**Background**

A consumer toy brand wants a battery toy robot that dances and lights up, for children from three years. It plays indoors on tables and smooth floors. A contract manufacturer will make 100,000 a year.

**Goals**

- It plays a tune, lights its eyes, and throws red, green and blue spots on the floor from its hands.
- It opens and closes its legs about once a second, and its feet part by at least 20 mm. Its arms swing in opposite phase, at least 25 degrees from end to end.
- It travels as it dances, in a curve that brings it back.
- A child may hold any limb while it runs without harm to the drive.

**Constraints**

- Height 200 mm. Width at most 175 mm at any moment of the dance. Mass at most 400 g with cells.
- Supply 4.5 V from replaceable AA cells (IEC LR6, up to 14.5 mm across and 50.5 mm long), and about 2 W on average.
- It stands by itself on a slope of 10 degrees.
- Pulls and twists follow EN 71-1: 90 N upward on the head, 90 N along a hand, 90 N downward on a leg, and 0.34 N m about a shoulder.
- A child's pinch may also push a foot sideways with 45 N, at any point of the dance.
- No gap that opens during the dance may trap a finger.
- The cells sit behind a door that needs a tool, and its fastener stays with the door (IEC 62115).

# The design

**One motor for four limbs**

The power limit settles the drive first. A small brushed motor of 130 size draws about 0.3 A when it runs, which is 1.35 W at 4.5 V. A second one for the arms would take the toy well past 2 W once sound and lamps are added. So one motor drives everything from one crankshaft, and this also keeps arms and legs in step.

The arms swing fore and aft. If they flapped sideways by 15 degrees, the cuffs would span about 179 mm, over the 175 allowed. Fore and aft, the width stays at 158 mm.

The motor gives about 0.5 mN m at 7,000 rpm. Four spur stages of module 0.5 (8:32, 10:30, 10:30, 12:36) make 108:1, so the crankshaft turns at 7,000 / 108 = 65 rpm. With 65 % efficiency it has 0.5 x 108 x 0.65 = 35 mN m.

**Legs that open without scraping**

I look at feet on straight slides first. A push at the floor acts 60 mm below any guide in the torso. With friction of 0.2 the guide must be 2 x 0.2 x 60 = 24 mm long to run freely, and 13 mm of stroke brings it to 37 mm a side. The torso is only 32 mm wide there from its middle. So each leg is a rigid bar on a hinge.

The hinge wants to be high. At 98 mm above the floor, 7.5 degrees moves the sole by 98 x sin 7.5 = 12.8 mm. The shoe's inner edge then clears the floor by 0.8 mm, because the sole rises 5 degrees toward that edge. A hip at 55 mm would need 13.5 degrees for the same step, and the edge would dig in by 0.8 mm. The bars therefore reach up inside the torso and hang on 5.8 mm posts behind the cranks. Below the torso they step 4 mm outward, which keeps the shins a finger apart.

An eccentric with 2.2 mm throw moves a yoke up and down by 4.4 mm. The yoke's 4 mm steel pin runs in a slanted slot in each leg's fork, so both legs open together.

To check the torque I take the full 400 g and let both feet drag with friction of 0.6. That is 1.2 N a foot, or 0.115 N m at the hip. The fork's lever is 29.8 mm at the closed end, so each leg asks 3.9 N of the yoke and 8.5 mN m of the crankshaft. Arms included, the need is about 20 mN m of the 35.

Plain rollers would leave the toy dancing on the spot. Each shoe has two tyred rollers that turn sideways, with eight-tooth ratchets and pawls that fall in by their own weight. One foot holds while the other rolls: about five teeth a turn, 5/8 x 2π x 6 = 23.6 mm. The feet are toed out 3 degrees to bend the path. A small coil spring in each roller makes it drag a little, so that the toy stays put on a slope.

**Shoulders and hands**

A crank of 2.6 mm throw at each end of the shaft pulls a link on a 10 mm shoulder lever. That gives 15 degrees each way. The shaft's two flats lie in one plane and the D bores fit one way only, so the cranks stand 180 degrees apart without a jig.

Each hand is a clear polycarbonate dome with 75 flat facets and a lens behind each. Bare lamps would only make a glow. Three lamps, one of each colour, sit on a board above the dome.

**When a child holds on**

A slip clutch sits between the last gear and the eccentric: six face teeth with 40 degree flanks, pressed by a coil spring. I expect it to jump at about 0.1 N m, below the 0.17 N m at which the motor stalls when the cells are down to 4 V. At 0.1 N m the last gear's teeth carry 0.1 / 0.009 = 11 N.

The clutch can't help when closed feet are forced apart, since the eccentric is then at dead centre. A push of 45 N at each shoe, 80.3 mm below the hip, puts 45 x 80.3 / 29.8 = 121 N on each fork and 239 N on the yoke. Acetal would yield in the yoke's notched upper bar, where I estimate 100 to 105 MPa. The yoke is therefore PA6 with 30 % glass, good for about 110 MPa when damp. A bearing right beside the eccentric keeps the shaft's bending down. Even so, the 3 mm steel shaft sees over 300 MPa, close to its yield.

**Pieces and processes**

At 100,000 a year all shells are injection moulded in ABS, mostly 1.3 to 1.8 mm thick, in halves that part at a seam. Ribs and bosses point along the pull with 0.7 degrees of draft. Visor, domes and leg bars are polycarbonate. Gears alternate between acetal and PA6, which run better on each other than on themselves. The crankshaft is cold headed, with one flat pressed and the other shaved, the contacts are stamped, and the springs are coiled.

I buy the motor, a 27 mm 8 ohm speaker, a slide switch, dowel pins and tapping screws. Most screws are 2.3 x 8.

The three cells stand side by side in the back. In two layers they would take at least another 12 mm of depth and pull the balance backward. The door hooks in with two tabs and closes with a necked screw, which a nylon washer keeps in place.

**Leads**

The main board slides into brackets on the gearbox. Leads are 28 AWG, 0.8 mm thick. Those of the hands lie in an open slot along the shoulder lever, so they go in with their plugs on, and ribs in the forearm pinch them. Cells, motor and head each have a plug that fits no other socket. Only the two hands share a type, and they are interchangeable.

**Assembly and service**

The drive is built as a block: motor, pins, yoke, shaft and gears go into the right gearbox half, the left half closes it, and then board, cranks and links go on. Limbs and head are built aside. Each roller is laid in its shoe spring end first, so that the shoe's rib squeezes the spring. The torso back takes its contacts from behind, and switch, legs, drive, arms and head from the front. The torso front closes over them with four screws from behind. The same four screws open the toy for repair.

**Verdicts**

- Height: met, 200 mm. Width: met, 158 mm.
- Mass: not shown yet against the 400 g. I plan 290 g and expect nearer 330 g with these walls; the moulded pieces' volumes must still be summed.
- Beat: met, 65 a minute. Feet: met, 25.6 mm. Arms: met, 30 degrees.
- Supply: met, 3 x 1.5 = 4.5 V. The largest cells need 2 x 14.8 + 14.5 = 44.1 mm of the bay's 44.8 mm width, and 50.5 mm of its 57 mm length. Power: to be tested; 0.45 A x 4.5 V = 2.0 W leaves no margin.
- Tune, eyes and spots: provided; brightness and sharpness to be tested.
- Travel in a curve: to be tested.
- 10 degree slope: met sideways, by sum. On free rollers the toy would roll down in its direction of travel, so each roller must drag with 0.4 x 9.81 x sin 10° x 6 / 4 = 1.0 mN m. Its spring, pressed from 3.7 to 2.0 mm at 1 N/mm, pushes with 1.7 N. It rubs 2.0 mm from the axis, and the roller's other end rubs at about 2.5 mm. With friction of 0.2 that gives 1.7 x 0.2 x (2.0 + 2.5) = 1.5 mN m, and the toy holds down to a friction of 0.14. A rolling foot then drags with 2 x 1.5 / 6 = 0.5 N, less than the 1.2 N I allowed for in the drive. Fore and aft it is to be tested: the tyres bear from 19 mm in front to 22 mm behind. With the centre of mass 100 mm up, the slope uses 18 mm of that, so the balance must be within a few millimetres. Sideways the tyres stand 25 mm out, so it doesn't tip.
- Held limb: to be tested. The clutch covers it except near dead centre, where the forces in yoke and links must be worked out.
- 90 N on the head: to be tested. The neck's flange sees under 20 MPa.
- 90 N along a hand: to be tested. It bends the shoulder with about 2 N m, more than the lever's slotted shank bears without the arm's stub round it, so I must still work out both together. Its line passes 9 mm behind the shoulder's axis, which adds 90 x 0.009 = 0.8 N m of twist, or 80 N in the link until a ledge stops the lever; link and ledge need a sum too. I also expect the key's flats to begin to yield at about 30 N across the hand. If the buyer wants pulls that way, the key must grow.
- 90 N on a leg: to be tested. The bar must lean on the torso's notch to spare the hip post.
- 0.34 N m at the shoulder: to be tested. It puts 34 N in the link, which may buckle at about 38 N. With the crank square to the link, the crankshaft sees 34 x 2.6 = 88 mN m, about where the clutch slips; at the ends of the arm's swing the two are in line, and the clutch can't help. A link that bows must be made thicker than 2.5 mm.
- 45 N on the feet: open, with almost no margin for a push 18 mm above the floor. At 10 mm it weighs 88 / 80.3 = 1.1 times as much, and the yoke's bar sees 110 to 115 MPa, past its 110. The yoke must grow from 4 to 4.4 mm, which just fits between clutch and bearing, and the shaft may need a stronger steel, or the buyer must say how high the pinch acts. Yoke and shaft are near their limits, and in ABS the skin of the forks' corners might slightly pass its yield. Clutch, bearing and gear pins leave no room for much deeper sections, so the leg bars are polycarbonate, which costs more but yields at about 60 MPa against 45 for ABS. The leg drive would not take 90 N sideways.
- Finger gaps: not shown yet between the shins, which close from 34 mm to 12 mm apart. On straight bars they would close to 4 mm, so each bar steps (12 - 4) / 2 = 4 mm outward to leave a finger 12 mm. That leaves nothing for tolerances, which must be added up and put on the step. The step lies above the shelves of shoe and shin, which grip the bar below it. The other gaps are to be tested with a probe, first where the shins pass the hands and the torso. A curved shutter on each leg covers its notch, and baffles screen the cranks.
- Door: it needs a screwdriver, which is met. The washer holds the screw by (2.3 - 1.7) / 2 = 0.3 mm a side, and how hard a pull that takes is to be tested.

design.py (build123d, millimetres) builds the pieces and their assembly, and ends with product, the parts list, where each made piece names the folder of its shop programs. Part 1 of 3:

FILE: design.py
"""Dancing light-up toy robot: one motor swings the arms and opens and closes the legs."""

from bisect import bisect
from functools import cache
from itertools import accumulate
from math import acos, asin, atan2, copysign, cos, degrees, hypot, pi, radians, sin, sqrt, tan

from build123d import *


X, Y, Z = Vector(1, 0, 0), Vector(0, 1, 0), Vector(0, 0, 1)  # the robot faces -Y; +X is its left
SIDES = (1, -1)
WALL, DRAFT, LEAN = 1.5, 0.7, 2  # shell wall; draft of ribs, bosses and holes; draft of the skin at its seam
RELIEF = 0.5  # height of moulded plates and depth of moulded grooves
LEAD_IN = 0.3  # chamfer on bores and shaft ends

# Screw bosses for 2.3 x 8 tapping screws, and staked pegs
SCREW_D, SCREW_L, PILOT_D, CLEAR_D = 2.3, 8, 1.9, 2.5  # the pilot tapers to 1.75 at the screw's tip
BOSS_R, TUBE_R, WELL_R, SEAT, SPIGOT = 2.3, 3.5, 2.4, 1.8, 0.8
PEG_R, PEG_HEAD_R, PEG_HEAD_H = 1.1, 1.9, 1

# Head, about the centre of the helmet; outlines are (x, z, corner radius)
HEAD_R, HEAD_Z, HEAD_WALL = 35, 164.2, 1.8
FACE = [(17.5, 12.6, 1), (21, 15.3, 1), (29, 10.5, 14), (32, 4, 3), (31.6, -9, 4), (17, -25, 30)]
CREST_W, CREST_END, CREST_H = 18, 18.3, 0.8
STRIPE = [(12.3, 23.6, 2.5), (17.8, 23.2, 2), (17.8, 36, 0), (12.3, 36, 0)]
DIMPLE_AT, DIMPLE_R = (15, 16.5), 1.9
MOUTH = [(-18.6, 28, 2.8), (-22.6, 15, 1.1)]  # height, length and width of each groove
VISOR = [(0, 9.3, 150), (25.2, 7, 4.5), (24.6, -10.8, 5), (0, -15.4, 80)]
VISOR_R, VISOR_T, LEDGE_T = 34.4, 1.4, 1.6
VISOR_PEG = (21.6, -19.8, -2)
EYE_X, EYE_Z, EYE_BOARD_Y, EYE_BOARD, EYE_PIN_X = 14.5, -3, -18, (37, 12), 4.6
EAR_R, EAR_BASE, EAR_RIM, EAR_TIP, EAR_DROP = 11.5, 29, 37.2, 39.8, 3
FIN_W, FIN_REACH, FIN_T, EAR_KEY, FIN_TAPER, EAR_RING = 4.2, 19.5, 1.4, 13, (7.2, 3.2), (7.6, 8.7)
NECK_R, NECK_FLANGE_R, NECK_PLATE_Z, NECK_PLATE_T = 8, 11, 129.25, 1.6
HEAD_SCREWS, HEAD_MEET = [(0, 26), (20.5, -18), (-20.5, -18)], -6
SPEAKER_R, SPEAKER_Y, SPEAKER_RIM, SPEAKER_H = 13.5, 28.5, 2.2, 5

# Torso rows: height, half width, depth to the front, depth to the back, fullness
TORSO = [(41, 5, 5, 5, 2), (42.3, 10, 10, 9.5, 2), (45, 15.5, 15.5, 14, 2.1), (50, 22, 20.5, 19, 2.2), (56, 27.3, 24, 23, 2.3),
         (64, 32, 26.3, 26, 2.4), (74, 34.7, 27.3, 27.5, 2.5), (84, 33.3, 27, 27.5, 2.6), (94, 30.7, 26.5, 27, 2.7),
         (102, 32.5, 27.2, 27, 2.7), (111, 35.3, 28, 27, 2.7), (119, 35.8, 27, 26, 2.7), (125, 35.3, 24.5, 24, 2.6),
         (128, 32.5, 22, 22, 2.4), (130, 25, 20, 20, 2.1), (132, 17, 17, 17, 2), (136, 12, 12, 12, 2)]
COLLAR_Z, COLLAR_TOP, COLLAR_R, COLLAR_TAPER, COLLAR_DOT = 127, 134.4, 22, 13, (3.8, 131.8)
PELVIS = [(0, 68, 20), (9.5, 69.3, 5), (27.5, 79, 3), (30, 85, 2), (45, 85, 0), (45, 30, 0)]
CROTCH = [(0, 61.5, 14), (8, 63.8, 1), (11.8, 61, 1.5), (12.6, 53, 3), (9, 43.8, 2)]
CROTCH_SLOTS, WAIST_SCOOP = [(55.5, 8, 1.3), (51, 8, 1.3), (46.8, 6, 1.1)], [(13, 86.5, 1), (26, 86, 2.5), (26.5, 97, 3), (19, 93, 12)]
CREASES, CROTCH_LIP = [(93, 29, 107, 1.1), (72.3, 17.5, 78.5, 1.1)], (59, 6.3, 60.6, 2)  # arcs: height in the middle, x and height of the ends, width
HIP_CREASE, CROTCH_NICK, CREASE_DEPTH = [(14, 53.5), (20.5, 57.3)], [(6.8, 53), (9.6, 50.2)], 0.35
DOT_Z, DOT_PITCH, DOT_R = 78.5, 8.8, 1.4
HIP_SPOT, HIP_RING_R, HIP_SPOT_R = (23.7, 64.5), 5.3, 3
PANEL = [(2.2, 122.6, 1.8), (25.5, 126, 7.5), (30, 113.3, 9), (18.5, 101.5, 22), (2.5, 97.3, 5.5)]
PANEL_SEAT, PANEL_BACKING = 1, 2.4  # depths under the skin
PANEL_PEGS = [(9, -23.2, 105), (20.5, -19.8, 116.5)]
TORSO_SCREWS = [(28.5, 104), (-28.5, 104), (8, 45.5), (-8, 45.5)]

# Cell bay for three AA cells (IEC LR6, 14.5 x 50.5 at most), door and switch
CELL_D, CELL_L, CELL_PITCH, CELL_Y = 14.3, 50.3, 14.8, 20.4
BAY_W, BAY_L, BAY_Z, BAY_FLOOR, BACK_Y = 44.8, 57, 90.5, 13.1, 29.5
BAY_LOW, BAY_HIGH, DOOR_Y = BAY_Z - BAY_L / 2, BAY_Z + BAY_L / 2, BACK_Y - WALL
PACK = [(7, 129.2, 3), (7, 121.2, 1), (24.5, 121.2, 2), (24.5, 59.8, 2), (14, 59.8, 1), (14, 49.6, 3)]
DOOR_LAP, DOOR_SCREW_Z, DOOR_EAR_R, TAB_W, TAB_ROOT, TAB_REACH = 0.7, 123.9, 3.6, 5, 1.7, 3.2
DOOR_SEAT_Y, DOOR_CUP_Y, KEEPER_D, KEEPER_BORE, KEEPER_T = 27.5, 26.2, 5, 1.7, 0.6
DOOR_SCREW_L, DOOR_NECK_D, DOOR_NECK_L = 10, 1.6, 4  # a captive screw, as IEC 62115 asks
CONTACT_T, CONTACT_H, CONTACT_EDGE, EMBOSS_D, EMBOSS_H, TAIL_W, TAIL_L, TAIL_BEND_R = 0.4, 13, 6.4, 2, 0.9, 2, 5.5, 0.3
SLOT_GAP, CELL_SPRING_D, CELL_SPRING_WIRE = 1, 4.8, 0.45
CELL_SPRING_L = BAY_L - CELL_L - 2 * CONTACT_T - EMBOSS_H
SWITCH_Z, SWITCH_Y, SWITCH_PITCH, SWITCH_TRAVEL, KNOB = 54.8, 23.3, 15, 3, 3

# Gearbox, about the middle of the crankshaft; spur gears of module 0.5, 108:1 in all
GEAR_Y, CRANK_Z, MODULE, BACKLASH = -2, 72, 0.5, 0.1
STAGES = [(8, 32, 0.4), (10, 30, 0.3), (10, 30, 0.3), (12, 36, 0.3)]  # pinion, wheel, profile shift
SHAFT_Z = [sum(MODULE * (p + w) / 2 for p, w, _ in STAGES[k:]) for k in range(4)]  # motor and three pins
GEAR_X = [(10.7, 13.7, 15.9), (7.7, 10.9, 13.1), (3.4, 7.9, 10.3)]  # each compound gear: pinion's end, step, wheel's face
BOX_X, BOX_Y, BOX_LOW, BOX_TOP, BOX_CORNER, BOX_LUG_R = 18.5, 11.95, -9, 51.3, 6, 2.7
BOX_LUGS, BOX_PEGS, BOX_KEY_Z = [(11.3, 51.7), (-11.3, 51.7), (-14.4, -3)], [(10.4, 27.4), (-10.4, 27.4)], 20
BOX_RIBS = [(1.5, 41), (14.5, -4), (-14.5, -4)]
PIN_D, PIN_L, PIN_END, PIN_PRESS = 2, 20, 18.6, 0.04
MOTOR_X, MOTOR_L, MOTOR_D, MOTOR_FLAT, MOTOR_SHAFT_D, MOTOR_SHAFT_L, MOTOR_TAG = 8.05, 25, 20, 15, 2, 9.5, (4.5, 5.6)
PINION_X, PINION_L, PINION_HUB_R, PINION_HUB_L = 12.6, 4, 2.7, 1.6
GATES, GATE_RING_R, GATE_R, GATE_WELL_R, GATE_WELL_H = 3, 5.3, 0.4, 1.3, 0.4  # pin gates, sunk in the face of each wheel
SHAFT_D, SHAFT_L, SHAFT_FLAT, SHAFT_PRESS, SHAFT_GRIP_X = 3, 35.6, 0.9, 0.06, 5  # the flats lie 0.9 from the axis
BEARING_R, BEARING_L, GUIDE_Z = 3.2, 4, {1: 6.6, -1: 5}  # the shaft's own bearing; the yoke's guides in each half
CAM_R, CAM_THROW, CAM_W, CLUTCH_R, CLUTCH_X, SLEEVE_R, OUTPUT_W = 4.5, 2.2, 4.6, 7.4, 3.6, 2.8, 3
DOGS, DOG_H, DOG_TOP, DOG_FLANK = 6, 0.8, 1, 40
CLUTCH_SPRING_D, CLUTCH_WIRE = 7.4, 0.7
JOURNAL_R, JOURNAL_X, DISC_R, DISC_X, CRANK_THROW, LINK_W, LINK_T = 4.2, 12.5, 6, 21, 2.6, 6, 2.5
YOKE_T, YOKE_W, YOKE_BAR, YOKE_RAIL, YOKE_DROP = 4, 20.5, 2.9, 10, 16.5
YOKE_PIN_D, YOKE_PIN_L, YOKE_BOSS_R = 4, 20, 4.2
BOARD_T, MAIN_BOARD, MAIN_BOARD_AT = 1.2, (34, 24), (-13, 19)
HAND_SOCKET_X, MOTOR_SOCKET_X, HEAD_SOCKET_X, PLUG_PITCH = 12, -5.5, 5, 1  # JST SH sockets of 2, 3 and 4 ways
SUPPLY_X, SUPPLY_PITCH = 12.2, 1.25  # JST GH socket of 2 ways
BRACKET_Z, BRACKET_H = 13.8, 16.2

# Left arm, about its shoulder ball, forearm hanging; profiles are (radius, height) about the elbow
SHOULDER_X, SHOULDER_Z, BALL_X, BALL_R, ARM_FORWARD, SPLAY = 36.2, 116, 52.5, 6.4, 40, 4
FLANGE_R, FLANGE_T, STUB_R, ARM_WALL, SWING = 8.75, 3.8, 4.7, 1.4, (-16.1, 14.5)
ELBOW, ELBOW_R, UPPER_R, UPPER_WALL = Vector(3.3, 9, -15), 7.8, 5.5, 2
FOREARM = [(8, 3), (9.9, -5.5), (10.3, -5.7), (16, -27.8), (15.7, -29.2), (14.4, -30), (20.2, -31.2), (20.9, -32.2), (20.5, -36.5), (18.3, -36.7)]
FOREARM_ROOM = [(7.2, -3), (14.3, -27.2), (11.8, -28.9), (11.8, -30.6), (13.15, -30.7), (13.15, -32), (11.8, -32.1), (11.8, -33.2),
                (19.35, -33.55), (19.35, -35.25), (18.4, -35.35), (18.4, -38)]
VENTS, VENT_TOP, VENT_PITCH, VENT_SIZE = 4, -16.5, 3.2, (8.8, 1.5)
SOCKET_R, SOCKET_AT, GUARD_TILT, GUARD_NOTCH_W, GUARD_NOTCH_Z = 6.4, 0.29, 14, 9, -1.7
BALL_SCREW, FOREARM_SCREW_Z, CLAMP_X, CLAMP_Z, CLAMP_GAP = 0.6, -19, 6.6, -10, 0.6
HAND_BOARD_R, HAND_BOARD_Z, HAND_BOARD_FLAT, HAND_PAD = 13, -30.75, 12.2, (8.5, 1.8)
DOME_R, DOME_Z, DOME_FLANGE_R, DOME_FLANGE_T, DOME_WALL = 18.25, -35.15, 19.2, 1.5, 1.2
FACETS = [(0, 1), (16, 6), (31, 12), (47, 16), (63, 20), (79, 20)]  # angle from the tip, count
LENS_R, LENS_T, LENS_AIM = 8, 1.9, 73  # radius, thickness, and the greatest angle of a lens's axis from the tip
LEVER_L, LEVER_X, LEVER_T, LEVER_PIN_R, LEVER_PIN_X, LEVER_R, WIRE_SLOT = 10, 24.1, 3.2, 2, 21.7, 5, 2
LEVER_KEY, LEVER_KEY_X, LEVER_KEY_T, LEVER_KEY_R, LEVER_COLLAR_X, LEVER_COLLAR_R = 11.6, 36.5, 2.7, 7.5, 33, 6.5
LEVER_NECK_X, LEVER_NECK_R, LEVER_BEAD_X, LEVER_BEAD_R, LEVER_END_X = 45.9, 2.2, 47.4, 3.1, 48.5
LEVER_STOP_Y, LEVER_STOPS, LINK_GUIDE_Y, LINK_GUIDE_Z = -9, (6, -5.7), -6, 108  # the stops lie 2 degrees past the swing

# Left leg; the foot's origin is on the floor. Rows: height, front, back, half width (inner and outer on the shin), fullness
BAR_X, BAR_LOW_X, BAR_STEP_Z, BAR_W, BAR_D, FOOT_X, TOE_OUT, LEG_SWING = 20, 24, (33, 45), 8.5, 10, 26, 3, 7.5
HIP_X, HIP_Z, HIP_POST_R, HIP_HUB_R, PIVOT_SCREW_L, PIVOT_WASHER_D = 23, 98, 2.9, 4.3, 5, 7
BAR_TOP, BAR_WALL, THIGH_LOW, THIGH_X, THIGH_T, THIGH_NOTCH_Z, FORK_T, FORK_R = 62, 2.1, 52, (19, 26), 6.3, 70, 4, 5
SHUTTER_R, SHUTTER_T, SHUTTER_L = 50.8, 1.1, 8  # about the hip
SHOE = [(0, -34.5, 27.5, 16.2, 3.4), (7, -34.5, 27.5, 16.2, 3.4), (13, -34, 27.2, 16, 3.3), (18.5, -31.8, 26.2, 14.8, 3.1), (22.5, -27.5, 23, 12.3, 2.9),
        (24.7, -22, 18, 9, 2.7), (25.7, -15, 12, 4.5, 2.5)]
SOLE_Z, SOLE_ANGLE, SHOE_BAND_Z, SHOE_SHELF_Z, SHOE_SCREWS = 1.5, 5, 12.5, 17.7, [(-27.5, 11), (2, 11)]
SHIN = [(4, -27, 30.5, 19.3, 19.5, 3.2), (14, -27, 31, 19.5, 22.8, 3), (22, -23, 28.5, 19, 21.8, 2.8), (30, -17.5, 22.5, 17.8, 17.3, 2.5),
        (38, -12.8, 15, 16, 13, 2.3), (48, -9, 10, 14, 8.5, 2.2)]
SHIN_LOW, SHIN_SHELF_Z, SHIN_SCREWS, SHIN_LIP, SHOE_GAP, SHOE_WALL, SHIN_WALL = 5.6, 29.7, [-9.2, 9.4], 1.1, 0.7, 1.3, 1.4
SHIN_ARCH = [(-3, 0, 0), (-9, 17, 20), (-17.5, 25.9, 6), (-40, 26.6, 0), (-40, 0, 0)]  # y, z, radius
SHIN_TOP = [(-30, 29, 0), (-11, 33.6, 20), (1, 38.8, 20), (25, 56, 0), (-30, 56, 0)]  # x, z, radius
SHIN_TONGUE, SHIN_SLOTS = [(-9.5, 20, 0), (-7.5, 32, 3), (8, 36.5, 4), (9.5, 20, 0)], [(12, 11, 13), (17, 11, 15)]
ANKLE_AT, ANKLE_STEPS, PEAK_SLOT = (3, 15.5), (8.5, 6), (-4.5, 40.5, 4, 1.3)
ROLLER_Y, ROLLER_R, ROLLER_L, TYRE_W, RIM_R, AXLE_L = (-19, 18.5), 6, 7.6, 3.8, 4.1, 12
ROLLER_SPRING_D, ROLLER_SPRING_WIRE, ROLLER_SPRING_ROOM = 4.4, 0.35, 1.6  # 3.7 long when free, two working turns, 1 N/mm
RATCHET_TEETH, RATCHET_R, RATCHET_ROOT, RATCHET_W, PAWL_UP = 8, 4.2, 3.3, 3, 9
PAWL_WING, PAWL_WING_T, PAWL_LIFT = 6, 1.8, 15  # a tooth lifts it by 6.5 degrees

# What follows from the sizes above
ARM_LINK = Vector(0, -LEVER_L - GEAR_Y, SHOULDER_Z - CRANK_Z)
LINK_L = hypot(ARM_LINK.length, CRANK_THROW)
CLOCK = degrees(atan2(-ARM_LINK.Y, ARM_LINK.Z)) - 90  # the cranks stand square to the links when the legs are closed
HIP = Vector(HIP_X, 0, HIP_Z)
SLOT_SHUT = Z * (CRANK_Z + CAM_THROW - YOKE_DROP)  # where the yoke's pin lies in the left leg's slot, legs closed and open
SLOT_OPEN = HIP + (SLOT_SHUT - Z * (2 * CAM_THROW) - HIP).rotate(Axis.Y, LEG_SWING)
YOKE_STEM_Y = BAR_D / 2 - 2 * (FORK_T + 0.2) - GEAR_Y  # just in front of both forks
BAR_END = SHOE_SHELF_Z - WALL - 0.8
PAWL_LEAN = asin(RATCHET_ROOT / PAWL_UP)
FOREARM_AT = Pos(ELBOW) * Rot(0, -SPLAY, 0)


# ---------------------------------------------------------------- shapes that many pieces use

def post(at, way, radius, length, draft=0):
    """A round post or hole that starts at a point and widens along its way by the draft."""
    plane = Plane(Vector(at), z_dir=way)
    if draft:
        return Solid.make_cone(radius, radius + length * tan(radians(draft)), length, plane)
    return Solid.make_cylinder(radius, length, plane)


def rib(at, way, size, length, draft=DRAFT):
    """The same with a rectangular section; size is along the two other axes, in the order X, Y, Z."""
    u, v = [axis for axis in (X, Y, Z) if not axis.dot(way)]
    ends = []
    for reach in (0, length):
        a, b = (s / 2 + reach * tan(radians(draft)) for s in size)
        ends.append(Wire.make_polygon([Vector(at) + way * reach + u * (i * a) + v * (j * b) for i, j in ((1, 1), (-1, 1), (-1, -1), (1, -1))]))
    return Solid.make_loft(ends, ruled=True)


def mouth(at, way, radius):
    """What a lead-in takes from the mouth of a bore that runs that way."""
    return post(Vector(at) - way * 0.05, way, radius + LEAD_IN + 0.05, LEAD_IN + 0.15, -45)


def nose(at, way, radius):
    """What a lead-in takes from the end of a shaft that runs that way."""
    start = Vector(at) - way * 0.05
    return post(start, way, radius + 0.1, LEAD_IN + 0.15) - post(start, way, radius - LEAD_IN - 0.05, 1, 45)


def dimple(body, x, z, radius, depth):
    """A round cup in the front of a body."""
    point, normal = min(body.find_intersection_points(Axis((x, 0, z), -Y)), key=lambda hit: hit[0].Y)
    cup_r = (radius ** 2 + depth ** 2) / (2 * depth)
    return Solid.make_sphere(cup_r, Plane(point + normal * (cup_r - depth), x_dir=normal))


def beyond(way, at=0):
    """All that lies more than that far along an axis."""
    return rib(way * at, way, (600, 600), 300, 0)


def ball(radius):
    return Solid.make_sphere(radius, Plane.XZ)


def both_sides(corners):
    """The whole outline of which the corners give the half toward +x."""
    return corners + [(-x, z, r) for x, z, r in reversed(corners) if x]


def outline(corners, grow=0):
    """A face through corners (x, y, radius), grown all round."""
    points = [Vector(x, y) for x, y, _ in corners]
    turn = copysign(1, sum(a.cross(b).Z for a, b in zip(points, points[1:] + points[:1])))
    edges, ends = [], []
    for k, (point, corner) in enumerate(zip(points, corners)):
        a, b = (point - points[k - 1]).normalized(), (points[(k + 1) % len(points)] - point).normalized()
        bend = turn * atan2(a.cross(b).Z, a.dot(b))
        out = (a + b).normalized().cross(Z) * turn
        point = point + out * (grow / cos(bend / 2))
        radius = max(corner[2] + grow * copysign(1, bend), 0.2) if corner[2] else 0
        reach = radius * abs(tan(bend / 2))
        ends.append((point - a * reach, point + b * reach))
        if radius:
            edges.append(Edge.make_three_point_arc(ends[-1][0], point - out * copysign(radius / cos(bend / 2) - radius, bend), ends[-1][1]))
    edges += [Edge.make_line(p[1], q[0]) for p, q in zip(ends, ends[1:] + ends[:1])]
    return Face(Wire.combine(edges)[0])


def slot(x, y, length, width):
    """A level slot with round ends, as a face."""
    return outline([(x + i * length / 2, y + j * width / 2, 0.45 * width) for i, j in ((1, 1), (-1, 1), (-1, -1), (1, -1))])


def stroke(points, width):
    """A slot with round ends along a line through two points or an arc through three, as a face."""
    path = Edge.make_three_point_arc(*points) if len(points) == 3 else Edge.make_line(*points)
    ends = [(path @ t, (path % t).cross(Z) * (width / 2), (path % t) * (way * width / 2)) for t, way in ((0, -1), (1, 1))]
    caps = [Edge.make_three_point_arc(at + across, at + out, at - across) for at, across, out in ends]
    flanks = [[path @ t + (path % t).cross(Z) * (side * width / 2) for t in (0, 0.5, 1)] for side in SIDES]
    return Face(Wire.combine(caps + [Edge.make_three_point_arc(*f) if len(points) == 3 else Edge.make_line(f[0], f[2]) for f in flanks])[0])


def smile(low, x, high, width):
    return stroke([(-x, high), (0, low), (x, high)], width)


def prism(face, way, start=0, length=60):
    """A face drawn as seen from the front (x, z) or from the side (y, z), extruded along Y or X."""
    return Solid.extrude(Pos(way * start) * ((Plane.XZ if way.Y else Plane.YZ) * face), way * length)


def flared(corners, way, *ends):
    """A drafted prism along Y or X through an outline; each end is (how far along the way, how much the outline has grown)."""
    plane = Plane.XZ if way.Y else Plane.YZ
    return Solid.make_loft([(Pos(way * at) * (plane * outline(corners, grow))).outer_wire() for at, grow in ends], ruled=True)


def turned(profile):
    """A solid of revolution about Z through (radius, height) points, closed along the axis."""
    points = [(0, 0, profile[0][1]), *((r, 0, z) for r, z in profile if r), (0, 0, profile[-1][1])]
    return Solid.revolve(Face(Wire.make_polygon(points)), 360, Axis.Z)


def eased(rows, count=240):
    """Many rows on curves that pass through the given ones and never overshoot them."""
    steps = [hypot(b[0] - a[0], max(abs(v - u) for u, v in zip(a[1:4], b[1:4]))) for a, b in zip(rows, rows[1:])]
    rates = [[(v - u) / h for u, v in zip(a, b)] for a, b, h in zip(rows, rows[1:], steps)]
    slopes = [rates[0], *([2 * p * q / (p + q) if p * q > 0 else 0 for p, q in zip(a, b)] for a, b in zip(rates, rates[1:])), rates[-1]]
    run, out = [0, *accumulate(steps)], []
    for i in range(count + 1):
        k = min(bisect(run, run[-1] * i / count), len(steps)) - 1
        t, h = (run[-1] * i / count - run[k]) / steps[k], steps[k]
        out.append([(1 + 2 * t) * (1 - t) ** 2 * a + t * (1 - t) ** 2 * h * p + t * t * (3 - 2 * t) * b + t * t * (t - 1) * h * q
                    for a, b, p, q in zip(rows[k], rows[k + 1], slopes[k], slopes[k + 1])])
    return out


def spaced(rows, count):
    """count + 1 rows at even steps along the given ones."""
    run = [0, *accumulate(hypot(*(v - u for u, v in zip(a[:4], b[:4]))) for a, b in zip(rows, rows[1:]))]
    spots = [(min(bisect(run, run[-1] * i / count), len(rows) - 1), run[-1] * i / count) for i in range(count + 1)]
    return [[u + (v - u) * (s - run[k - 1]) / (run[k] - run[k - 1]) for u, v in zip(rows[k - 1], rows[k])] for k, s in spots]


def half_section(z, low, high, depth, fullness, pull, past, slope):
    """Half a rounded section: low to high along the seam and depth along the pull. It starts a little past the seam."""
    pull = pull + Z * slope
    across, lean = (X if pull.Y else Y), tan(radians(LEAN)) * depth
    turns = [k * pi / 200 for k in range(201)]
    rise = [sin(t) ** (2 / fullness) if 0 < k < 200 else 0 for k, t in enumerate(turns)]
    fine = [((low + high) / 2 + ((high - low) / 2 - lean * r) * copysign(abs(cos(t)) ** (2 / fullness), cos(t)), (depth + past) * r - past)
            for t, r in zip(turns, rise)]
    points = [across * u + pull * v + Z * z for u, v in spaced(fine, 12)]
    ways = [(pull * (way * depth) - across * lean).normalized() * (points[1] - points[0]).length for way in SIDES]
    return Wire([Edge.make_spline(points, ways, parameters=list(range(13)), scale=False), Edge.make_line(points[-1], points[0])])


def half_body(rows, pull, inset, shut, count):
    """One side of a sculpted body, lofted through rows (z, low, high, depth, fullness).
    An inset gives the surface that far under the skin (over it, if negative); shut says which ends have a wall."""
    fine = eased(rows)
    if inset:
        way, moved = copysign(1, inset), []
        for z, *_, fullness in fine:
            near = [(r, sqrt(inset ** 2 - (r[0] - z) ** 2)) for r in fine if abs(r[0] - z) < abs(inset)]
            moved.append([z, *(side * way * min(side * way * r[i] - d for r, d in near) for i, side in ((1, -1), (2, 1), (3, 1))), fullness])
        fine = [r for r in moved if rows[0][0] + inset * shut[0] - 1e-6 <= r[0] <= rows[-1][0] - inset * shut[1] + 1e-6]
    low, high = rows[0][0], rows[-1][0]  # the sections slope a little, which drafts the flat ends
    return Solid.make_loft([half_section(*r, pull, 0.8 + inset / 4, tan(radians(DRAFT)) * (low + high - 2 * r[0]) / (high - low)) for r in spaced(fine, count)])


def pilot_hole(at, way, depth):
    return post(at, way, PILOT_D / 2, depth, -DRAFT) + mouth(at, way, PILOT_D / 2)


def screw_boss(meet, way):
    """The boss that a screw from the side `way` cuts its thread in, and its pilot hole."""
    return post(meet, -way, BOSS_R, 40, DRAFT) - nose(meet, -way, BOSS_R), pilot_hole(meet, -way, 30)


def screw_tube(meet, way):
    """The tube that the screw's head sinks into, and its holes: well, clearance hole and the socket that locates the boss."""
    holes = [post(meet + way * SEAT, way, WELL_R, 45, DRAFT), post(meet, way, CLEAR_D / 2, 3), post(meet, -way, BOSS_R + 0.1, 2)]
    return post(meet - way * SPIGOT, way, TUBE_R, 45, DRAFT), holes


def screw_posts(meets, way, lid, middle, room):
    """Add the tubes (on the lid) or bosses to the shell being built, rooted in the middle of its wall, and cut their holes."""
    posts = [screw_tube(meet, way) if lid else screw_boss(meet, way) for meet in meets]
    add([body & middle for body, _ in posts])
    add([hole for _, holes in posts for hole in (holes if lid else [holes & room])], mode=Mode.SUBTRACT)


def stake_pegs(spots, skin, staked):
    """Pegs from a panel's skin back to each spot, with the head that staking gives or with the length that makes it."""
    extra = PEG_HEAD_H * (PEG_HEAD_R / PEG_R) ** 2
    ends = [post(spot, Y, PEG_HEAD_R, PEG_HEAD_H) if staked else post(spot, Y, PEG_R, extra, -DRAFT) for spot in spots]
    return [post(spot, -Y, PEG_R, 25, DRAFT) & skin for spot in spots] + ends


def peg_holes(spots):
    return [post(spot, -Y, PEG_R + 0.1, 12, DRAFT) for spot in spots]


# ---------------------------------------------------------------- head

def ear_seat(side):
    """The opening in the helmet's seam that holds an ear and keys it."""
    hole = post(X * EAR_BASE, X, EAR_R + 0.1, 10) + rib(X * EAR_BASE, X, (FIN_W + 0.2, 2 * EAR_KEY + 0.2), 10, 0)
    return Rot(0, 0, 90 - 90 * side) * Rot(0, EAR_DROP, 0) * hole


def neck_bore():
    return post(Z * -45, Z, NECK_R - HEAD_WALL, 20)


def head_meets():
    return [Vector(x, HEAD_MEET, z) for x, z in HEAD_SCREWS]


def helmet_half(pull):
    """What both halves of the helmet have: ball, crest, neck with flange and key, and the seats of the ears."""
    flange_z = NECK_PLATE_Z - NECK_PLATE_T / 2 - HEAD_Z - 0.95
    crest = outline([(CREST_W / 2, CREST_END, 5.5), (CREST_W / 2, 40, 0), (-CREST_W / 2, 40, 0), (-CREST_W / 2, CREST_END, 5.5)])
    with BuildPart() as half:
        add(ball(HEAD_R))
        add(prism(crest, pull, -1) & ball(HEAD_R + CREST_H))
        add(post(Z * flange_z, Z, NECK_R, 8))
        add(rib(Z * flange_z - pull, pull, (30, 1.6), 15, -DRAFT) & post(Z * -45, Z, NECK_FLANGE_R, 20))
        add(rib(Z * (flange_z + 2.2), pull, (2.2, 4), NECK_R + 1.6, -DRAFT))
        add([ball(HEAD_R - HEAD_WALL), neck_bore(), beyond(-pull), *map(ear_seat, SIDES)], mode=Mode.SUBTRACT)
    return half.part


def visor_pegs():
    return [Vector(side * VISOR_PEG[0], *VISOR_PEG[1:]) for side in SIDES]


def make_helmet_front():
    ledge_r = VISOR_R - VISOR_T - 0.05
    face_r = HEAD_R - RELIEF
    stripe_floor = Pos(Y * 1.5) * ball(HEAD_R + 0.15)  # the channels run out toward the seam
    with BuildPart() as helmet:
        add(helmet_half(-Y))
        add(prism(outline(both_sides(FACE)), -Y) - ball(face_r), mode=Mode.SUBTRACT)
        add([prism(slot(0, *groove), -Y) - ball(face_r - 0.4) for groove in MOUTH], mode=Mode.SUBTRACT)
        for side in SIDES:
            add(prism(outline([(side * x, z, r) for x, z, r in STRIPE]), -Y) - stripe_floor, mode=Mode.SUBTRACT)
            add(dimple(ball(HEAD_R), side * DIMPLE_AT[0], DIMPLE_AT[1], DIMPLE_R, 0.8), mode=Mode.SUBTRACT)
        # The visor lies on a ledge and is staked through two lugs
        add((flared(both_sides(VISOR), -Y, (10, 0.3), (36, 3.5)) & ball(HEAD_R - 1)) - ball(ledge_r - LEDGE_T))
        add(prism(outline(both_sides(VISOR), -1.6), -Y), mode=Mode.SUBTRACT)
        add([post(spot, -Y, 2.5, 12, DRAFT) & ball(HEAD_R - 1) for spot in visor_pegs()])
        add(prism(outline(both_sides(VISOR), 0.1), -Y) - ball(ledge_r), mode=Mode.SUBTRACT)
        add(peg_holes(visor_pegs()), mode=Mode.SUBTRACT)
        screw_posts(head_meets(), Y, False, ball(HEAD_R - 1), ball(HEAD_R - HEAD_WALL))
    return helmet.part


def helmet_back_room(grow=0):
    """The back has no sunk relief, so its wall thins toward the speaker."""
    return Pos(Y * 0.55) * ball(HEAD_R - HEAD_WALL - 0.05 + grow)


def make_helmet_back():
    middle = ball(HEAD_R - 0.8)
    with BuildPart() as helmet:
        add(helmet_half(Y))
        add(helmet_back_room(), mode=Mode.SUBTRACT)
        # Speaker seat and sound holes
        add(post(Y * (SPEAKER_Y - SPEAKER_RIM), Y, SPEAKER_R + 1.2, 12, DRAFT) & middle)
        add([post(Y * SPEAKER_Y, -Y, SPEAKER_R + 0.03, 5, DRAFT), post(Y * 20, Y, SPEAKER_R - 0.8, 20, -DRAFT) & helmet_back_room()], mode=Mode.SUBTRACT)
        with BuildSketch(Plane.XZ):
            Circle(1)
            for radius, count in ((4.5, 6), (9, 12)):
                with PolarLocations(radius, count, 15):
                    Circle(1)
        extrude(amount=-40, mode=Mode.SUBTRACT)
        screw_posts(head_meets(), Y, True, middle, None)
    return helmet.part


def make_visor(staked=True):
    middle = ball(VISOR_R - VISOR_T / 2)
    board_seat = Vector(0, EYE_BOARD_Y, EYE_Z)
    with BuildPart() as visor:
        add(prism(outline(both_sides(VISOR)), -Y) & ball(VISOR_R))
        add(ball(VISOR_R - VISOR_T), mode=Mode.SUBTRACT)
        add(stake_pegs(visor_pegs(), middle, staked))
        # The eye board is screwed to a post and clocked by a pin on its web
        add(rib(board_seat + X * (EYE_PIN_X / 2 + 1), -Y, (EYE_PIN_X, 1.7), 20) & middle)
        add(post(board_seat + X * EYE_PIN_X, Y, 0.75, BOARD_T + 0.4))
        screw_posts([board_seat], Y, False, middle, ball(VISOR_R - VISOR_T))
    return visor.part


def ear_cap(inset):
    """The ear's round cap about X, or the surface that far under it."""
    with BuildPart() as cap:
        with BuildSketch():
            with BuildLine():
                radius, rim = EAR_R - inset, EAR_RIM - inset
                Polyline((EAR_TIP - inset, 0), (EAR_BASE - inset, 0), (EAR_BASE - inset, radius), (rim - 0.8, radius - 0.2), (rim, radius - 0.8))
                TangentArc((EAR_TIP - inset, 0), (rim, radius - 0.8), tangent=(0, 1))
            make_face()
        revolve(axis=Axis.X)
    return cap.part


def fin_plan():
    """Both fins as seen from the side; they taper to round tips."""
    root, tip = (w / 2 for w in FIN_TAPER)
    corners = both_sides([(tip, FIN_REACH, 0.9 * tip), (root, EAR_R - 2, 0), (root, 2 - EAR_R, 0), (tip, -FIN_REACH, 0.9 * tip)])
    return prism(outline(corners), X, EAR_BASE, 10)


def make_ear():
    with BuildPart() as ear:
        add(ear_cap(0))
        add(post(X * EAR_RIM, X, EAR_RING[1], 5) - post(X * EAR_RIM, X, EAR_RING[0], 5) - ear_cap(CREASE_DEPTH), mode=Mode.SUBTRACT)
        # Fins lie on the helmet's seam above and below the cap
        add((fin_plan() & post(Y * -5, Y, HEAD_R + 0.1 + FIN_T, 10)) - post(Y * -5, Y, HEAD_R + 0.1, 10))
        # Keys under the fins and two lugs behind the helmet's wall
        add(rib(X * EAR_BASE, X, (FIN_W, 2 * EAR_KEY), 10, 0) & post(Y * -5, Y, HEAD_R + 0.5, 10))
        add(rib(X * EAR_BASE, X, (2 * EAR_R + 4, 7), 4, 0) & ball(HEAD_R - HEAD_WALL - 0.1))
        add(ear_cap(1.4), mode=Mode.SUBTRACT)
    return ear.part


# ---------------------------------------------------------------- torso

@cache
def torso_body(side, inset=0):
    """The front (-1) or back (1) of the torso's skin."""
    return half_body([(z, -a, a, front if side < 0 else back, n) for z, a, front, back, n in TORSO], Y * side, inset, (True, True), 30)


def collar(inset=0, over=0):
    return post(Z * (COLLAR_Z - inset / 2), Z, COLLAR_R - inset * 0.9, COLLAR_TOP - COLLAR_Z + inset / 2 + over, -COLLAR_TAPER)


def shoulder_bore():
    return post((-50, 0, SHOULDER_Z), X, LEVER_R + 0.12, 100)


def leg_openings(pull):
    """Notches for the leg bars, whose inner ends stop the legs; the back has deeper ones for the thighs."""
    notches = [(BAR_D / 2 + 0.4, TORSO[0][0], BAR_TOP + 1.2)] + [(BAR_D / 2 + THIGH_T + 0.3, THIGH_LOW - 1.1, THIGH_NOTCH_Z)] * (pull.Y > 0)
    return [rib(Vector(side * (BAR_X - BAR_W / 2 + 9.6), 0, (low + high) / 2) + pull * depth, -pull, (20, high - low), depth + 0.6, 1)
            for side in SIDES for depth, low, high in notches]


def torso_meets():
    return [Vector(x, SPIGOT, z) for x, z in TORSO_SCREWS]


def torso_skin(side):
    """Half the torso as a solid, with its raised pelvis, its collar and its shoulder pads."""
    pad = turned([(FLANGE_R + 0.3, -3), (FLANGE_R + 0.3, -0.25), (2, 0)])
    with BuildPart() as skin:
        add(torso_body(side))
        add(prism(outline(both_sides(PELVIS)), Y * side, -0.3) & torso_body(side, -RELIEF))
        add(collar())
        add([Plane((s * SHOULDER_X, 0, SHOULDER_Z), x_dir=Y * -side, z_dir=X * s) * pad for s in SIDES])
        add(beyond(Y * -side), mode=Mode.SUBTRACT)
    return skin.part


def torso_fittings(side, middle, room):
    """Add to the shell being built the plate that holds the neck, the shoulder bearings and the screw posts."""
    pull = Y * side
    plate = rib(Z * NECK_PLATE_Z, pull, (70, NECK_PLATE_T), 24)
    add([plate & middle, plate & post(Z * 120, Z, COLLAR_R - 1.2, 20)])
    add([post(Z * 125, Z, NECK_R + 0.12, 8), rib(Z * NECK_PLATE_Z + pull * (NECK_R + 1.8), -pull, (2.1, 5), 5)], mode=Mode.SUBTRACT)
    for s in SIDES:
        add(rib((s * (LEVER_X + LEVER_T + 1.25), 0, SHOULDER_Z + 3), pull, (1.7, 26), 30) & middle)
        add(rib((s * (LEVER_COLLAR_X + 0.9), 0, SHOULDER_Z), pull, (1.2, 2 * LEVER_COLLAR_R + 1), 30) & middle)
    # Webs tie each post to the wall beside or below it
    webs = [rib((x + copysign(3, x), 0, z), pull, (6, 2.2), 30) if z > CRANK_Z else rib((x, 0, z - 3), pull, (2.2, 6), 30) for x, z in TORSO_SCREWS]
    add([web & middle for web in webs])
    screw_posts(torso_meets(), Y, side > 0, middle, room)
    add([shoulder_bore(), *leg_openings(pull)], mode=Mode.SUBTRACT)


def panel_outline(side, grow=0):
    """A chest panel's outline, drafted toward the front."""
    return flared([(side * x, z, r) for x, z, r in PANEL], -Y, *((y, grow + (y - 24) * tan(radians(DRAFT))) for y in (5, 40)))


def panel_pegs(side):
    return [Vector(side * x, y, z) for x, y, z in PANEL_PEGS]


def spot_above_board(side):
    return Vector(side * (MAIN_BOARD[0] / 2 - 1.5), GEAR_Y + MAIN_BOARD_AT[0], CRANK_Z + MAIN_BOARD_AT[1] + MAIN_BOARD[1] / 2 + 1.7)


def link_guide(side):
    """Stands inside an arm link, and keeps its upper eye on the lever's pin and off the motor's tags; its edge leads the link home."""
    at = Vector(side * (DISC_X - 0.85), LINK_GUIDE_Y, LINK_GUIDE_Z)
    return rib(at - Y * 1.5, -Y, (1.6, 7), 20) + rib(at - Y * 1.5, Y, (1.6, 7), 1.5, -16)


def make_torso_front():
    middle, room = torso_body(-1, WALL / 2), torso_body(-1, WALL)
    with BuildPart() as shell:
        add(torso_skin(-1))
        # Belly plate with its lip and slots, creases of chest, belly and hips, hip rings, waist scoops, three dimples on the belly and two on the collar
        add(prism(outline(both_sides(CROTCH)), -Y, 2) & torso_body(-1, -2 * RELIEF))
        nicks, hips = ([stroke([(side * x, z) for x, z in line], 1.2) for side in SIDES] for line in (CROTCH_NICK, HIP_CREASE))
        for marks, floor in (([smile(*CROTCH_LIP), *(slot(0, *size) for size in CROTCH_SLOTS), *nicks], -RELIEF), (hips, -0.1),
                             ([smile(*crease) for crease in CREASES], CREASE_DEPTH)):
            add([prism(mark, -Y, 7) - torso_body(-1, floor) for mark in marks], mode=Mode.SUBTRACT)
        for side in SIDES:
            spot = (side * HIP_SPOT[0], -5, HIP_SPOT[1])
            add(post(spot, -Y, HIP_RING_R, 30) & torso_body(-1, -2 * RELIEF))
            add(post(spot, -Y, HIP_SPOT_R, 30) - torso_body(-1, -0.1), mode=Mode.SUBTRACT)
            add(prism(outline([(side * x, z, r) for x, z, r in WAIST_SCOOP]), -Y, 5) - torso_body(-1, 0.3), mode=Mode.SUBTRACT)
        add([dimple(torso_body(-1), k * DOT_PITCH, DOT_Z, DOT_R, 0.6) for k in (-1, 0, 1)], mode=Mode.SUBTRACT)
        add([dimple(collar(), side * COLLAR_DOT[0], COLLAR_DOT[1], DOT_R, 0.45) for side in SIDES], mode=Mode.SUBTRACT)
        add([room, collar(WALL, 3)], mode=Mode.SUBTRACT)
        torso_fittings(-1, middle, room)
        # Ribs that hold the gearbox against the back
        add([rib((x, GEAR_Y - BOX_Y - 0.02, CRANK_Z + z), -Y, (1.3, 7), 20) & middle for x, z in BOX_RIBS])
        # Ribs that keep the main board down, ledges that stop a forced arm, guides for the links, and baffles that keep fingers from the cranks
        for side in SIDES:
            add(rib(spot_above_board(side), -Y, (1.3, 3), 20) & middle)
            add([rib((side * (LEVER_X + 2.3), LEVER_STOP_Y, SHOULDER_Z + z + copysign(1.2, z)), -Y, (4, 2.4), 20) & middle for z in LEVER_STOPS])
            add(link_guide(side) & middle)
            baffle = rib((side * (DISC_X + 6), BAR_D / 2 - 0.5, BAR_TOP + 7), -Y, (1.2, 11), 30)
            add([baffle & middle, baffle & beyond(Y, -2)])
        # Seats of the chest panels
        for side in SIDES:
            pegs = panel_pegs(side)
            add((panel_outline(side, 1.5) & middle) - torso_body(-1, PANEL_BACKING))
            add([post(spot, -Y, 2.5, 12, DRAFT) & middle for spot in pegs])
            add(panel_outline(side, 0.1) - torso_body(-1, PANEL_SEAT), mode=Mode.SUBTRACT)
            add(peg_holes(pegs), mode=Mode.SUBTRACT)
    return shell.part


def make_chest_panel(side, staked=True):
    with BuildPart() as panel:
        add(panel_outline(1) & torso_body(-1, -RELIEF))
        add(torso_body(-1, PANEL_SEAT - 0.05), mode=Mode.SUBTRACT)
        add(stake_pegs(panel_pegs(1), torso_body(-1, 0.3), staked))
        if side < 0:
            mirror(about=Plane.YZ, mode=Mode.REPLACE)
    return panel.part


def pack(inset):
    """The flat box on the back that holds the cell bay, the door's screw and the switch."""
    return flared(both_sides(PACK), Y, *((y, (BACK_Y - y) * tan(radians(1.5)) - inset) for y in (8 + inset, BACK_Y - inset)))


def bay(grow):
    """The cell bay, grown by a part of its wall."""
    return rib((0, BAY_FLOOR - grow, BAY_Z), Y, (BAY_W + 2 * grow, BAY_L + 2 * grow), BACK_Y - BAY_FLOOR + (grow - 1 if grow else 1))


def door_outline(grow):
    x, low, high = BAY_W / 2 + DOOR_LAP, BAY_LOW - DOOR_LAP, BAY_HIGH + DOOR_LAP
    ear = [(DOOR_EAR_R, DOOR_SCREW_Z + DOOR_EAR_R, DOOR_EAR_R - 0.2), (DOOR_EAR_R, high, 0.8)]
    return outline(both_sides(ear + [(x, high, 1), (x, low, 1)]), grow)


def contact_places():
    """Bottom and top: (width, place) of the end contact and of the bridge. A contact lies in XY, its embosses toward the cells."""
    ends = [Plane((0, CELL_Y, BAY_Z - side * BAY_L / 2), x_dir=X * side, z_dir=Z * side).location for side in SIDES]
    return [[(2 * CONTACT_EDGE, end * Pos(X * -CELL_PITCH)), (2 * CONTACT_EDGE + CELL_PITCH, end * Pos(X * (CELL_PITCH / 2)))] for end in ends]


def tail_x(cells, pole):
    """A bridge has its tail in the middle, the plus contact on its right and the minus contact on its left."""
    return pole * (CONTACT_EDGE - TAIL_W / 2) * (cells == 1)


def tail_window(x):
    """Where a contact's tail passes the floor of the bay, with room for its bend."""
    floor, width = BAY_FLOOR - CELL_Y, TAIL_W + 0.1
    return rib((x, floor + 0.1, SLOT_GAP / 2), -Y, (width, SLOT_GAP), WALL + 0.2, 0) + rib((x, floor - WALL + TAIL_BEND_R, 0), -Y, (width, 2 * TAIL_BEND_R), 1, 0)


def door_pocket(grow):
    """The room for the cup in which the door's screw is sunk."""
    return post((0, DOOR_CUP_Y - grow, DOOR_SCREW_Z), Y, DOOR_EAR_R + 0.1 + grow, 6)


def tab_windows():
    """Where the door's tabs pass over the bay's lower wall."""
    return [rib((side * CELL_PITCH / 2, DOOR_Y - 2.1, BAY_LOW), Y, (TAB_W + 0.4, 2 * TAB_ROOT + 0.3), 4) for side in SIDES]


def hip_seat(side):
    return Vector(side * HIP_X, BAR_D / 2 - 0.2, HIP_Z)


def hip_saddle(side):
    """Lies over a leg's hub and takes a fall on the feet off the hip post; it is rooted in the cell bay and in the screw tube beside it."""
    front, x = hip_seat(side) + Y * 0.4, (BOX_X + 0.3, HIP_X + 2.6)
    block = rib((side * sum(x) / 2, front.Y, HIP_Z + HIP_HUB_R + 0.1), Y, (x[1] - x[0], 3.6), 20)
    return block - post(front - Y, Y, HIP_HUB_R + 0.12, BAY_FLOOR - WALL - front.Y + 1, -DRAFT) - (beyond(Y, BAY_FLOOR - 0.5) & beyond(X * -side, -HIP_X))


def make_torso_back():
    middle, room = torso_body(1, WALL / 2) + pack(WALL / 2), torso_body(1, WALL) + pack(WALL)
    gearbox_back = GEAR_Y + BOX_Y + 0.02
    with BuildPart() as shell:
        add([torso_skin(1), pack(0)])
        add([room, collar(WALL, 3)], mode=Mode.SUBTRACT)
        add(bay(WALL))
        add(rib((0, DOOR_CUP_Y - 1.6, DOOR_SCREW_Z), Y, (12.6, 9.4), DOOR_Y - DOOR_CUP_Y + 2) & middle)
        add(post((0, DOOR_SEAT_Y - DOOR_SCREW_L - 1.8, DOOR_SCREW_Z), Y, BOSS_R, DOOR_SCREW_L - 0.5, DRAFT))
        add(rib((0, DOOR_SEAT_Y - DOOR_SCREW_L - 1.8, DOOR_SCREW_Z - 2.5), Y, (2.4, 3), DOOR_SCREW_L - 0.5))
        add([rib((x - copysign(3.5, x), BAY_FLOOR, z), Y, (4, 2.2), 20) & middle for x, z in TORSO_SCREWS[:2]])
        add([hip_saddle(side) & middle for side in SIDES])
        torso_fittings(1, middle, room)
        for side in SIDES:
            # The post that a leg hangs on, flared at its root
            add(post(hip_seat(side), Y, HIP_POST_R, 20, DRAFT) & middle)
            add(post((side * HIP_X, BAY_FLOOR - WALL - 0.5, HIP_Z), Y, HIP_POST_R, 0.6, 45) - beyond(X * side, BAY_W / 2 + WALL))
            add([pilot_hole(hip_seat(side), Y, PIVOT_SCREW_L + 2), nose(hip_seat(side), Y, HIP_POST_R)], mode=Mode.SUBTRACT)
            # Nest of the gearbox: a rail on each side, and two ribs that take its key between them
            add(rib((side * (BOX_X + 0.75), gearbox_back - 3.5, HIP_Z + 12), Y, (1.2, 14), 5.5))
            add([rib((0, gearbox_back, CRANK_Z + BOX_KEY_Z + side * z), Y, (2 * BOX_X - 1, 1.2), 2, 0) for z in (1.75, 19)])
        # Cell bay: ribs between the cells, and at each end a strip with the contacts' slots
        add([bay(0), prism(door_outline(0.15), Y, DOOR_Y), *tab_windows()], mode=Mode.SUBTRACT)
        keeper = Vector(0, DOOR_CUP_Y - KEEPER_T, DOOR_SCREW_Z)
        add([door_pocket(0), post(keeper, Y, KEEPER_D / 2 + 0.15, 1), pilot_hole(keeper, -Y, DOOR_SCREW_L - 1.3)], mode=Mode.SUBTRACT)
        for side, contacts in zip(SIDES, contact_places()):
            add(rib((side * CELL_PITCH / 2, BAY_FLOOR + 2.8, BAY_Z), -Y, (1.2, 36), 3, 0))
            add(rib((0, CELL_Y + 5, BAY_Z - side * (BAY_L / 2 - 0.7)), -Y, (BAY_W + 1, 2.8), CELL_Y + 5.2 - BAY_FLOOR))
            floor = BAY_FLOOR - CELL_Y
            add([place * (rib((0, floor, SLOT_GAP / 2), Y, (width + 0.1, SLOT_GAP), 14) + rib((0, floor, 2), Y, (width - 2.6, 3), 14))
                 for width, place in contacts], mode=Mode.SUBTRACT)
            add([place * tail_window(tail_x(cells, side)) for cells, (_, place) in enumerate(contacts, 1)], mode=Mode.SUBTRACT)
        # Slide switch, SS12F15 pattern: two screws 15 apart
        for side in SIDES:
            spot = Vector(side * SWITCH_PITCH / 2, SWITCH_Y, SWITCH_Z)
            add(post(spot, Y, 2, DOOR_Y - SWITCH_Y + 0.5, DRAFT))
            add(post(spot, Y, 0.82, DOOR_Y - SWITCH_Y + 0.4, -DRAFT), mode=Mode.SUBTRACT)
        add(rib((0, DOOR_Y - 0.5, SWITCH_Z), Y, (KNOB + SWITCH_TRAVEL + 0.6, KNOB + 0.6), 3, 0), mode=Mode.SUBTRACT)
    return shell.part

def make_door():
    with BuildPart() as door:
        add(prism(door_outline(0), Y, DOOR_Y, WALL))
        # A rib stiffens the upper edge, and two tabs hook the lower one into the back
        add(rib((0, DOOR_Y - 1.5, BAY_HIGH - 0.95), Y, (BAY_W - 3, 1.2), 1.5, 0))
        for side in SIDES:
            add(rib((side * CELL_PITCH / 2, DOOR_Y - 1.5, BAY_LOW + (0.8 - TAB_ROOT) / 2), Y, (TAB_W, TAB_ROOT + 0.8), WALL + 1.5, 0))
            add(rib((side * CELL_PITCH / 2, DOOR_Y - 1.5, BAY_LOW - TAB_REACH / 2), Y, (TAB_W, TAB_REACH), 1.4, 0))
        cup = Vector(0, DOOR_CUP_Y, DOOR_SCREW_Z)
        add(post(cup, Y, DOOR_EAR_R - 0.1, DOOR_Y - DOOR_CUP_Y))
        add([post(cup, Y, CLEAR_D / 2, 2), post((0, DOOR_SEAT_Y, DOOR_SCREW_Z), Y, WELL_R, 3)], mode=Mode.SUBTRACT)
    return door.part


def contact_outline(cells, pole=-1, tail=TAIL_L):
    """A bridge for two cells, or a contact for one, with its tail still straight."""
    x, low, at = CONTACT_EDGE + (cells - 1) * CELL_PITCH / 2, BAY_FLOOR - CELL_Y, tail_x(cells, 1)
    right, left, round_end = at + TAIL_W / 2, at - TAIL_W / 2, 0.6 * (tail == TAIL_L)
    shoulder = [(x, low, 0.6), (right, low, 0)] * (cells > 1)
    corners = [(-x, low, 0.6), (-x, low + CONTACT_H, 0.6), (x, low + CONTACT_H, 0.6), *shoulder,
               (right, low - tail, round_end), (left, low - tail, round_end), (left, low, 0)]
    return [(pole * u, v, r) for u, v, r in corners][::-pole]


def make_contact(cells, pole=-1, bent=True):
    """A rigid plate; the cell springs give the pressure. Its tail is bent over behind the bay's floor and locks it in."""
    straight = WALL - TAIL_BEND_R
    leg = TAIL_L - straight - pi / 2 * (TAIL_BEND_R + CONTACT_T / 2)
    knee = Vector(tail_x(cells, pole), BAY_FLOOR - CELL_Y - straight, -TAIL_BEND_R)
    with BuildPart() as contact:
        with BuildSketch():
            add(outline(contact_outline(cells, pole, straight if bent else TAIL_L)))
        extrude(amount=CONTACT_T, dir=Z)
        if bent:
            revolve(contact.faces().sort_by(Axis.Y)[0], Axis(knee, X), 90)
            end = outline([(knee.X + i * TAIL_W / 2, knee.Z - drop, r) for i, drop, r in ((1, 0, 0), (-1, 0, 0), (-1, leg, 0.6), (1, leg, 0.6))])
            add(prism(end, -Y, TAIL_BEND_R - knee.Y, CONTACT_T))
        for height, mode in ((CONTACT_T, Mode.ADD), (0, Mode.SUBTRACT)):
            with Locations(Z * height), GridLocations(CELL_PITCH, 0, cells, 1):
                Cone(EMBOSS_D / 2 + EMBOSS_H, EMBOSS_D / 2, EMBOSS_H, align=(Align.CENTER, Align.CENTER, Align.MIN), mode=mode)
    return contact.part


def make_spring(outer, wire, length):
    with BuildPart() as spring:
        with BuildSketch():
            Circle(outer / 2)
            Circle(outer / 2 - wire, mode=Mode.SUBTRACT)
        extrude(amount=length)
    return spring.part


# ---------------------------------------------------------------- gearbox and linkage

def gear_outline(teeth, shift, turn=0):
    """Involute teeth of 20 degrees; a tooth lies on +x before the turn (in pitches). Shifted pinions have their tips shortened."""
    pitch_r, pressure = MODULE * teeth / 2, radians(20)
    base, root = pitch_r * cos(pressure), pitch_r + MODULE * (shift - 1.25)
    tip = pitch_r + MODULE * (1 + shift - max(shift, 0) / 2)
    half = (MODULE * (pi / 2 + 2 * shift * tan(pressure)) - BACKLASH / 2) / (2 * pitch_r) + tan(pressure) - pressure
    start = max(base, root)
    flank = [(r, half - tan(acos(base / r)) + acos(base / r)) for r in (start, (start + tip) / 2, tip)]
    edges = []
    for k in range(teeth):
        def at(radius, angle):
            return Vector(radius, 0).rotate(Axis.Z, degrees(angle) + (k + turn) * 360 / teeth)
        for side in SIDES:
            edges.append(Edge.make_three_point_arc(*(at(r, side * a) for r, a in flank)))
            if root < base:
                edges.append(Edge.make_line(at(root, side * half), at(base, side * half)))
        edges.append(Edge.make_line(at(tip, -flank[2][1]), at(tip, flank[2][1])))
        edges.append(Edge.make_line(at(root, flank[0][1]), at(root, 2 * pi / teeth - flank[0][1])))
    return Face(Wire.combine(edges)[0])


def gate_spots(face):
    return [Vector(GATE_RING_R, 0, face).rotate(Axis.Z, k * 360 / GATES) for k in range(GATES)]


def gate_wells(face):
    """The pip that a pin gate leaves stands in a well, under the face that the next wheel sweeps."""
    return [post(at, -Z, GATE_WELL_R, GATE_WELL_H, -30) - post(at, -Z, GATE_R, 1) for at in gate_spots(face)]


def make_pinion():
    """Its hub takes the gate and the lead-in, so that neither touches a tooth."""
    with BuildPart() as pinion:
        extrude(gear_outline(STAGES[0][0], STAGES[0][2]), amount=PINION_L, dir=Z)
        add(post((0, 0, 0), -Z, PINION_HUB_R, PINION_HUB_L))
        Hole((MOTOR_SHAFT_D - PIN_PRESS) / 2)
        add(mouth(Z * -PINION_HUB_L, Z, (MOTOR_SHAFT_D - PIN_PRESS) / 2), mode=Mode.SUBTRACT)
    return pinion.part


def make_compound_gear(k):
    """The wheel of stage k with the pinion of the next; the wheel's outer face is at z = 0."""
    end, step, face = GEAR_X[k]
    with BuildPart() as gear:
        extrude(gear_outline(STAGES[k][1], -STAGES[k][2], 0.5), amount=face - step, dir=-Z)
        extrude(gear_outline(STAGES[k + 1][0], STAGES[k + 1][2]), amount=face - end, dir=-Z)
        Hole(PIN_D / 2 + 0.1)
        add([mouth(Z * (end - face), Z, PIN_D / 2 + 0.1), *gate_wells(0)], mode=Mode.SUBTRACT)
    return gear.part


def clutch_dogs(play):
    """The face teeth of the slip clutch, standing on z = 0."""
    foot, top = DOG_TOP / 2 + DOG_H / tan(radians(DOG_FLANK)) + play, DOG_TOP / 2 + play
    dog = prism(outline([(-foot, 0, 0), (foot, 0, 0), (top, DOG_H + play, 0), (-top, DOG_H + play, 0)]), X, SLEEVE_R + 1.2 - play, 2.6 + 2 * play)
    return [Rot(0, 0, k * 360 / DOGS) * dog for k in range(DOGS)]


def make_output_gear():
    with BuildPart() as gear:
        extrude(gear_outline(STAGES[3][1], -STAGES[3][2], 0.5), amount=OUTPUT_W, dir=Z)
        Hole(SLEEVE_R + 0.1)
        add([*clutch_dogs(0.05), mouth((0, 0, 0), Z, SLEEVE_R + 0.1), *gate_wells(OUTPUT_W)], mode=Mode.SUBTRACT)
    return gear.part


def cam_cores():
    """Two holes core the cam; the spoke between them carries the yoke at dead centre."""
    return [post((-CAM_THROW - 1.5, side * 1.8, CAM_W / 2 - 0.2), -Z, 0.8, CAM_W, DRAFT) for side in SIDES]


def shaft_seat(low, high):
    """The D bore that is pressed on the crankshaft, with its lead-in at the low end; the flat lies toward +y."""
    radius, flat = (SHAFT_D - SHAFT_PRESS) / 2, SHAFT_FLAT - SHAFT_PRESS / 2
    ramp = prism(outline([(flat, high + 1, 0), (flat, low + LEAD_IN, 0), (flat + 1, low + LEAD_IN - 1, 0), (3, low + LEAD_IN - 1, 0), (3, high + 1, 0)]), X, -3, 6)
    return (post(Z * low, Z, radius, high - low) + mouth(Z * low, Z, radius)) - ramp


def make_eccentric():
    """Lifts the yoke; its flange is the driven half of the clutch, and its sleeve carries the output gear. The shaft's flat times it to the cranks."""
    with BuildPart() as cam:
        add(post((-CAM_THROW, 0, -CAM_W / 2), Z, CAM_R - 0.03, CAM_W, DRAFT))
        add(post(Z * (CAM_W / 2), Z, CLUTCH_R, CLUTCH_X - CAM_W / 2))
        add(post(Z * CLUTCH_X, Z, SLEEVE_R, JOURNAL_X - CLUTCH_X - 0.2, -DRAFT))
        with Locations(Z * CLUTCH_X):
            add(clutch_dogs(0))
        add([*cam_cores(), Rot(0, 0, CLOCK) * shaft_seat(-CAM_W / 2, SHAFT_GRIP_X)], mode=Mode.SUBTRACT)
        add(post(Z * SHAFT_GRIP_X, Z, SHAFT_D / 2 + 0.05, JOURNAL_X, 0.6), mode=Mode.SUBTRACT)
    return cam.part


def crankshaft_profile():
    end, r = SHAFT_L / 2, SHAFT_D / 2
    return [(r - LEAD_IN, -end), (r, LEAD_IN - end), (r, end - LEAD_IN), (r - LEAD_IN, end)]


def crankshaft_flats():
    """From and to along the shaft: the right crank's flat, and the one of eccentric and left crank, whose end is the eccentric's shoulder."""
    return [(-SHAFT_L / 2, -JOURNAL_X), (-CAM_W / 2, SHAFT_L / 2)]


def make_crankshaft(flats):
    """Both flats lie in one plane, so eccentric and cranks go on in one way only, the cranks 180 degrees apart. The round between them is a journal."""
    with BuildPart() as shaft:
        add(turned(crankshaft_profile()))
        add([rib((0, SHAFT_FLAT + 1, low), Z, (4, 2), high - low, 0) for low, high in flats], mode=Mode.SUBTRACT)
    return shaft.part


def make_crank():
    """z is measured from the middle of the crankshaft."""
    face, pin_end = BOX_X + 0.2, DISC_X + LINK_T + 0.4
    with BuildPart() as crank:
        add(post(Z * face, -Z, JOURNAL_R, face - JOURNAL_X, -DRAFT))
        add(post(Z * face, Z, DISC_R, DISC_X - face))
        add(post((CRANK_THROW, 0, DISC_X), Z, BOSS_R, pin_end - DISC_X))
        add([pilot_hole((CRANK_THROW, 0, pin_end), -Z, PIVOT_SCREW_L + 0.5), nose((CRANK_THROW, 0, pin_end), -Z, BOSS_R)], mode=Mode.SUBTRACT)
        add([shaft_seat(JOURNAL_X, SHAFT_L / 2), nose(Z * JOURNAL_X, Z, JOURNAL_R - 0.07)], mode=Mode.SUBTRACT)
    return crank.part


def make_link():
    with BuildPart() as link:
        with BuildSketch():
            with Locations((LINK_L / 2, 0)):
                Rectangle(LINK_L, LINK_W)
            for x, radius in ((0, BOSS_R), (LINK_L, LEVER_PIN_R)):
                with Locations((x, 0)):
                    Circle(radius + 1.6)
                    Circle(radius + 0.1, mode=Mode.SUBTRACT)
        extrude(amount=LINK_T)
        add([mouth((0, 0, 0), Z, BOSS_R + 0.1), mouth((LINK_L, 0, LINK_T), -Z, LEVER_PIN_R + 0.1)], mode=Mode.SUBTRACT)
    return link.part
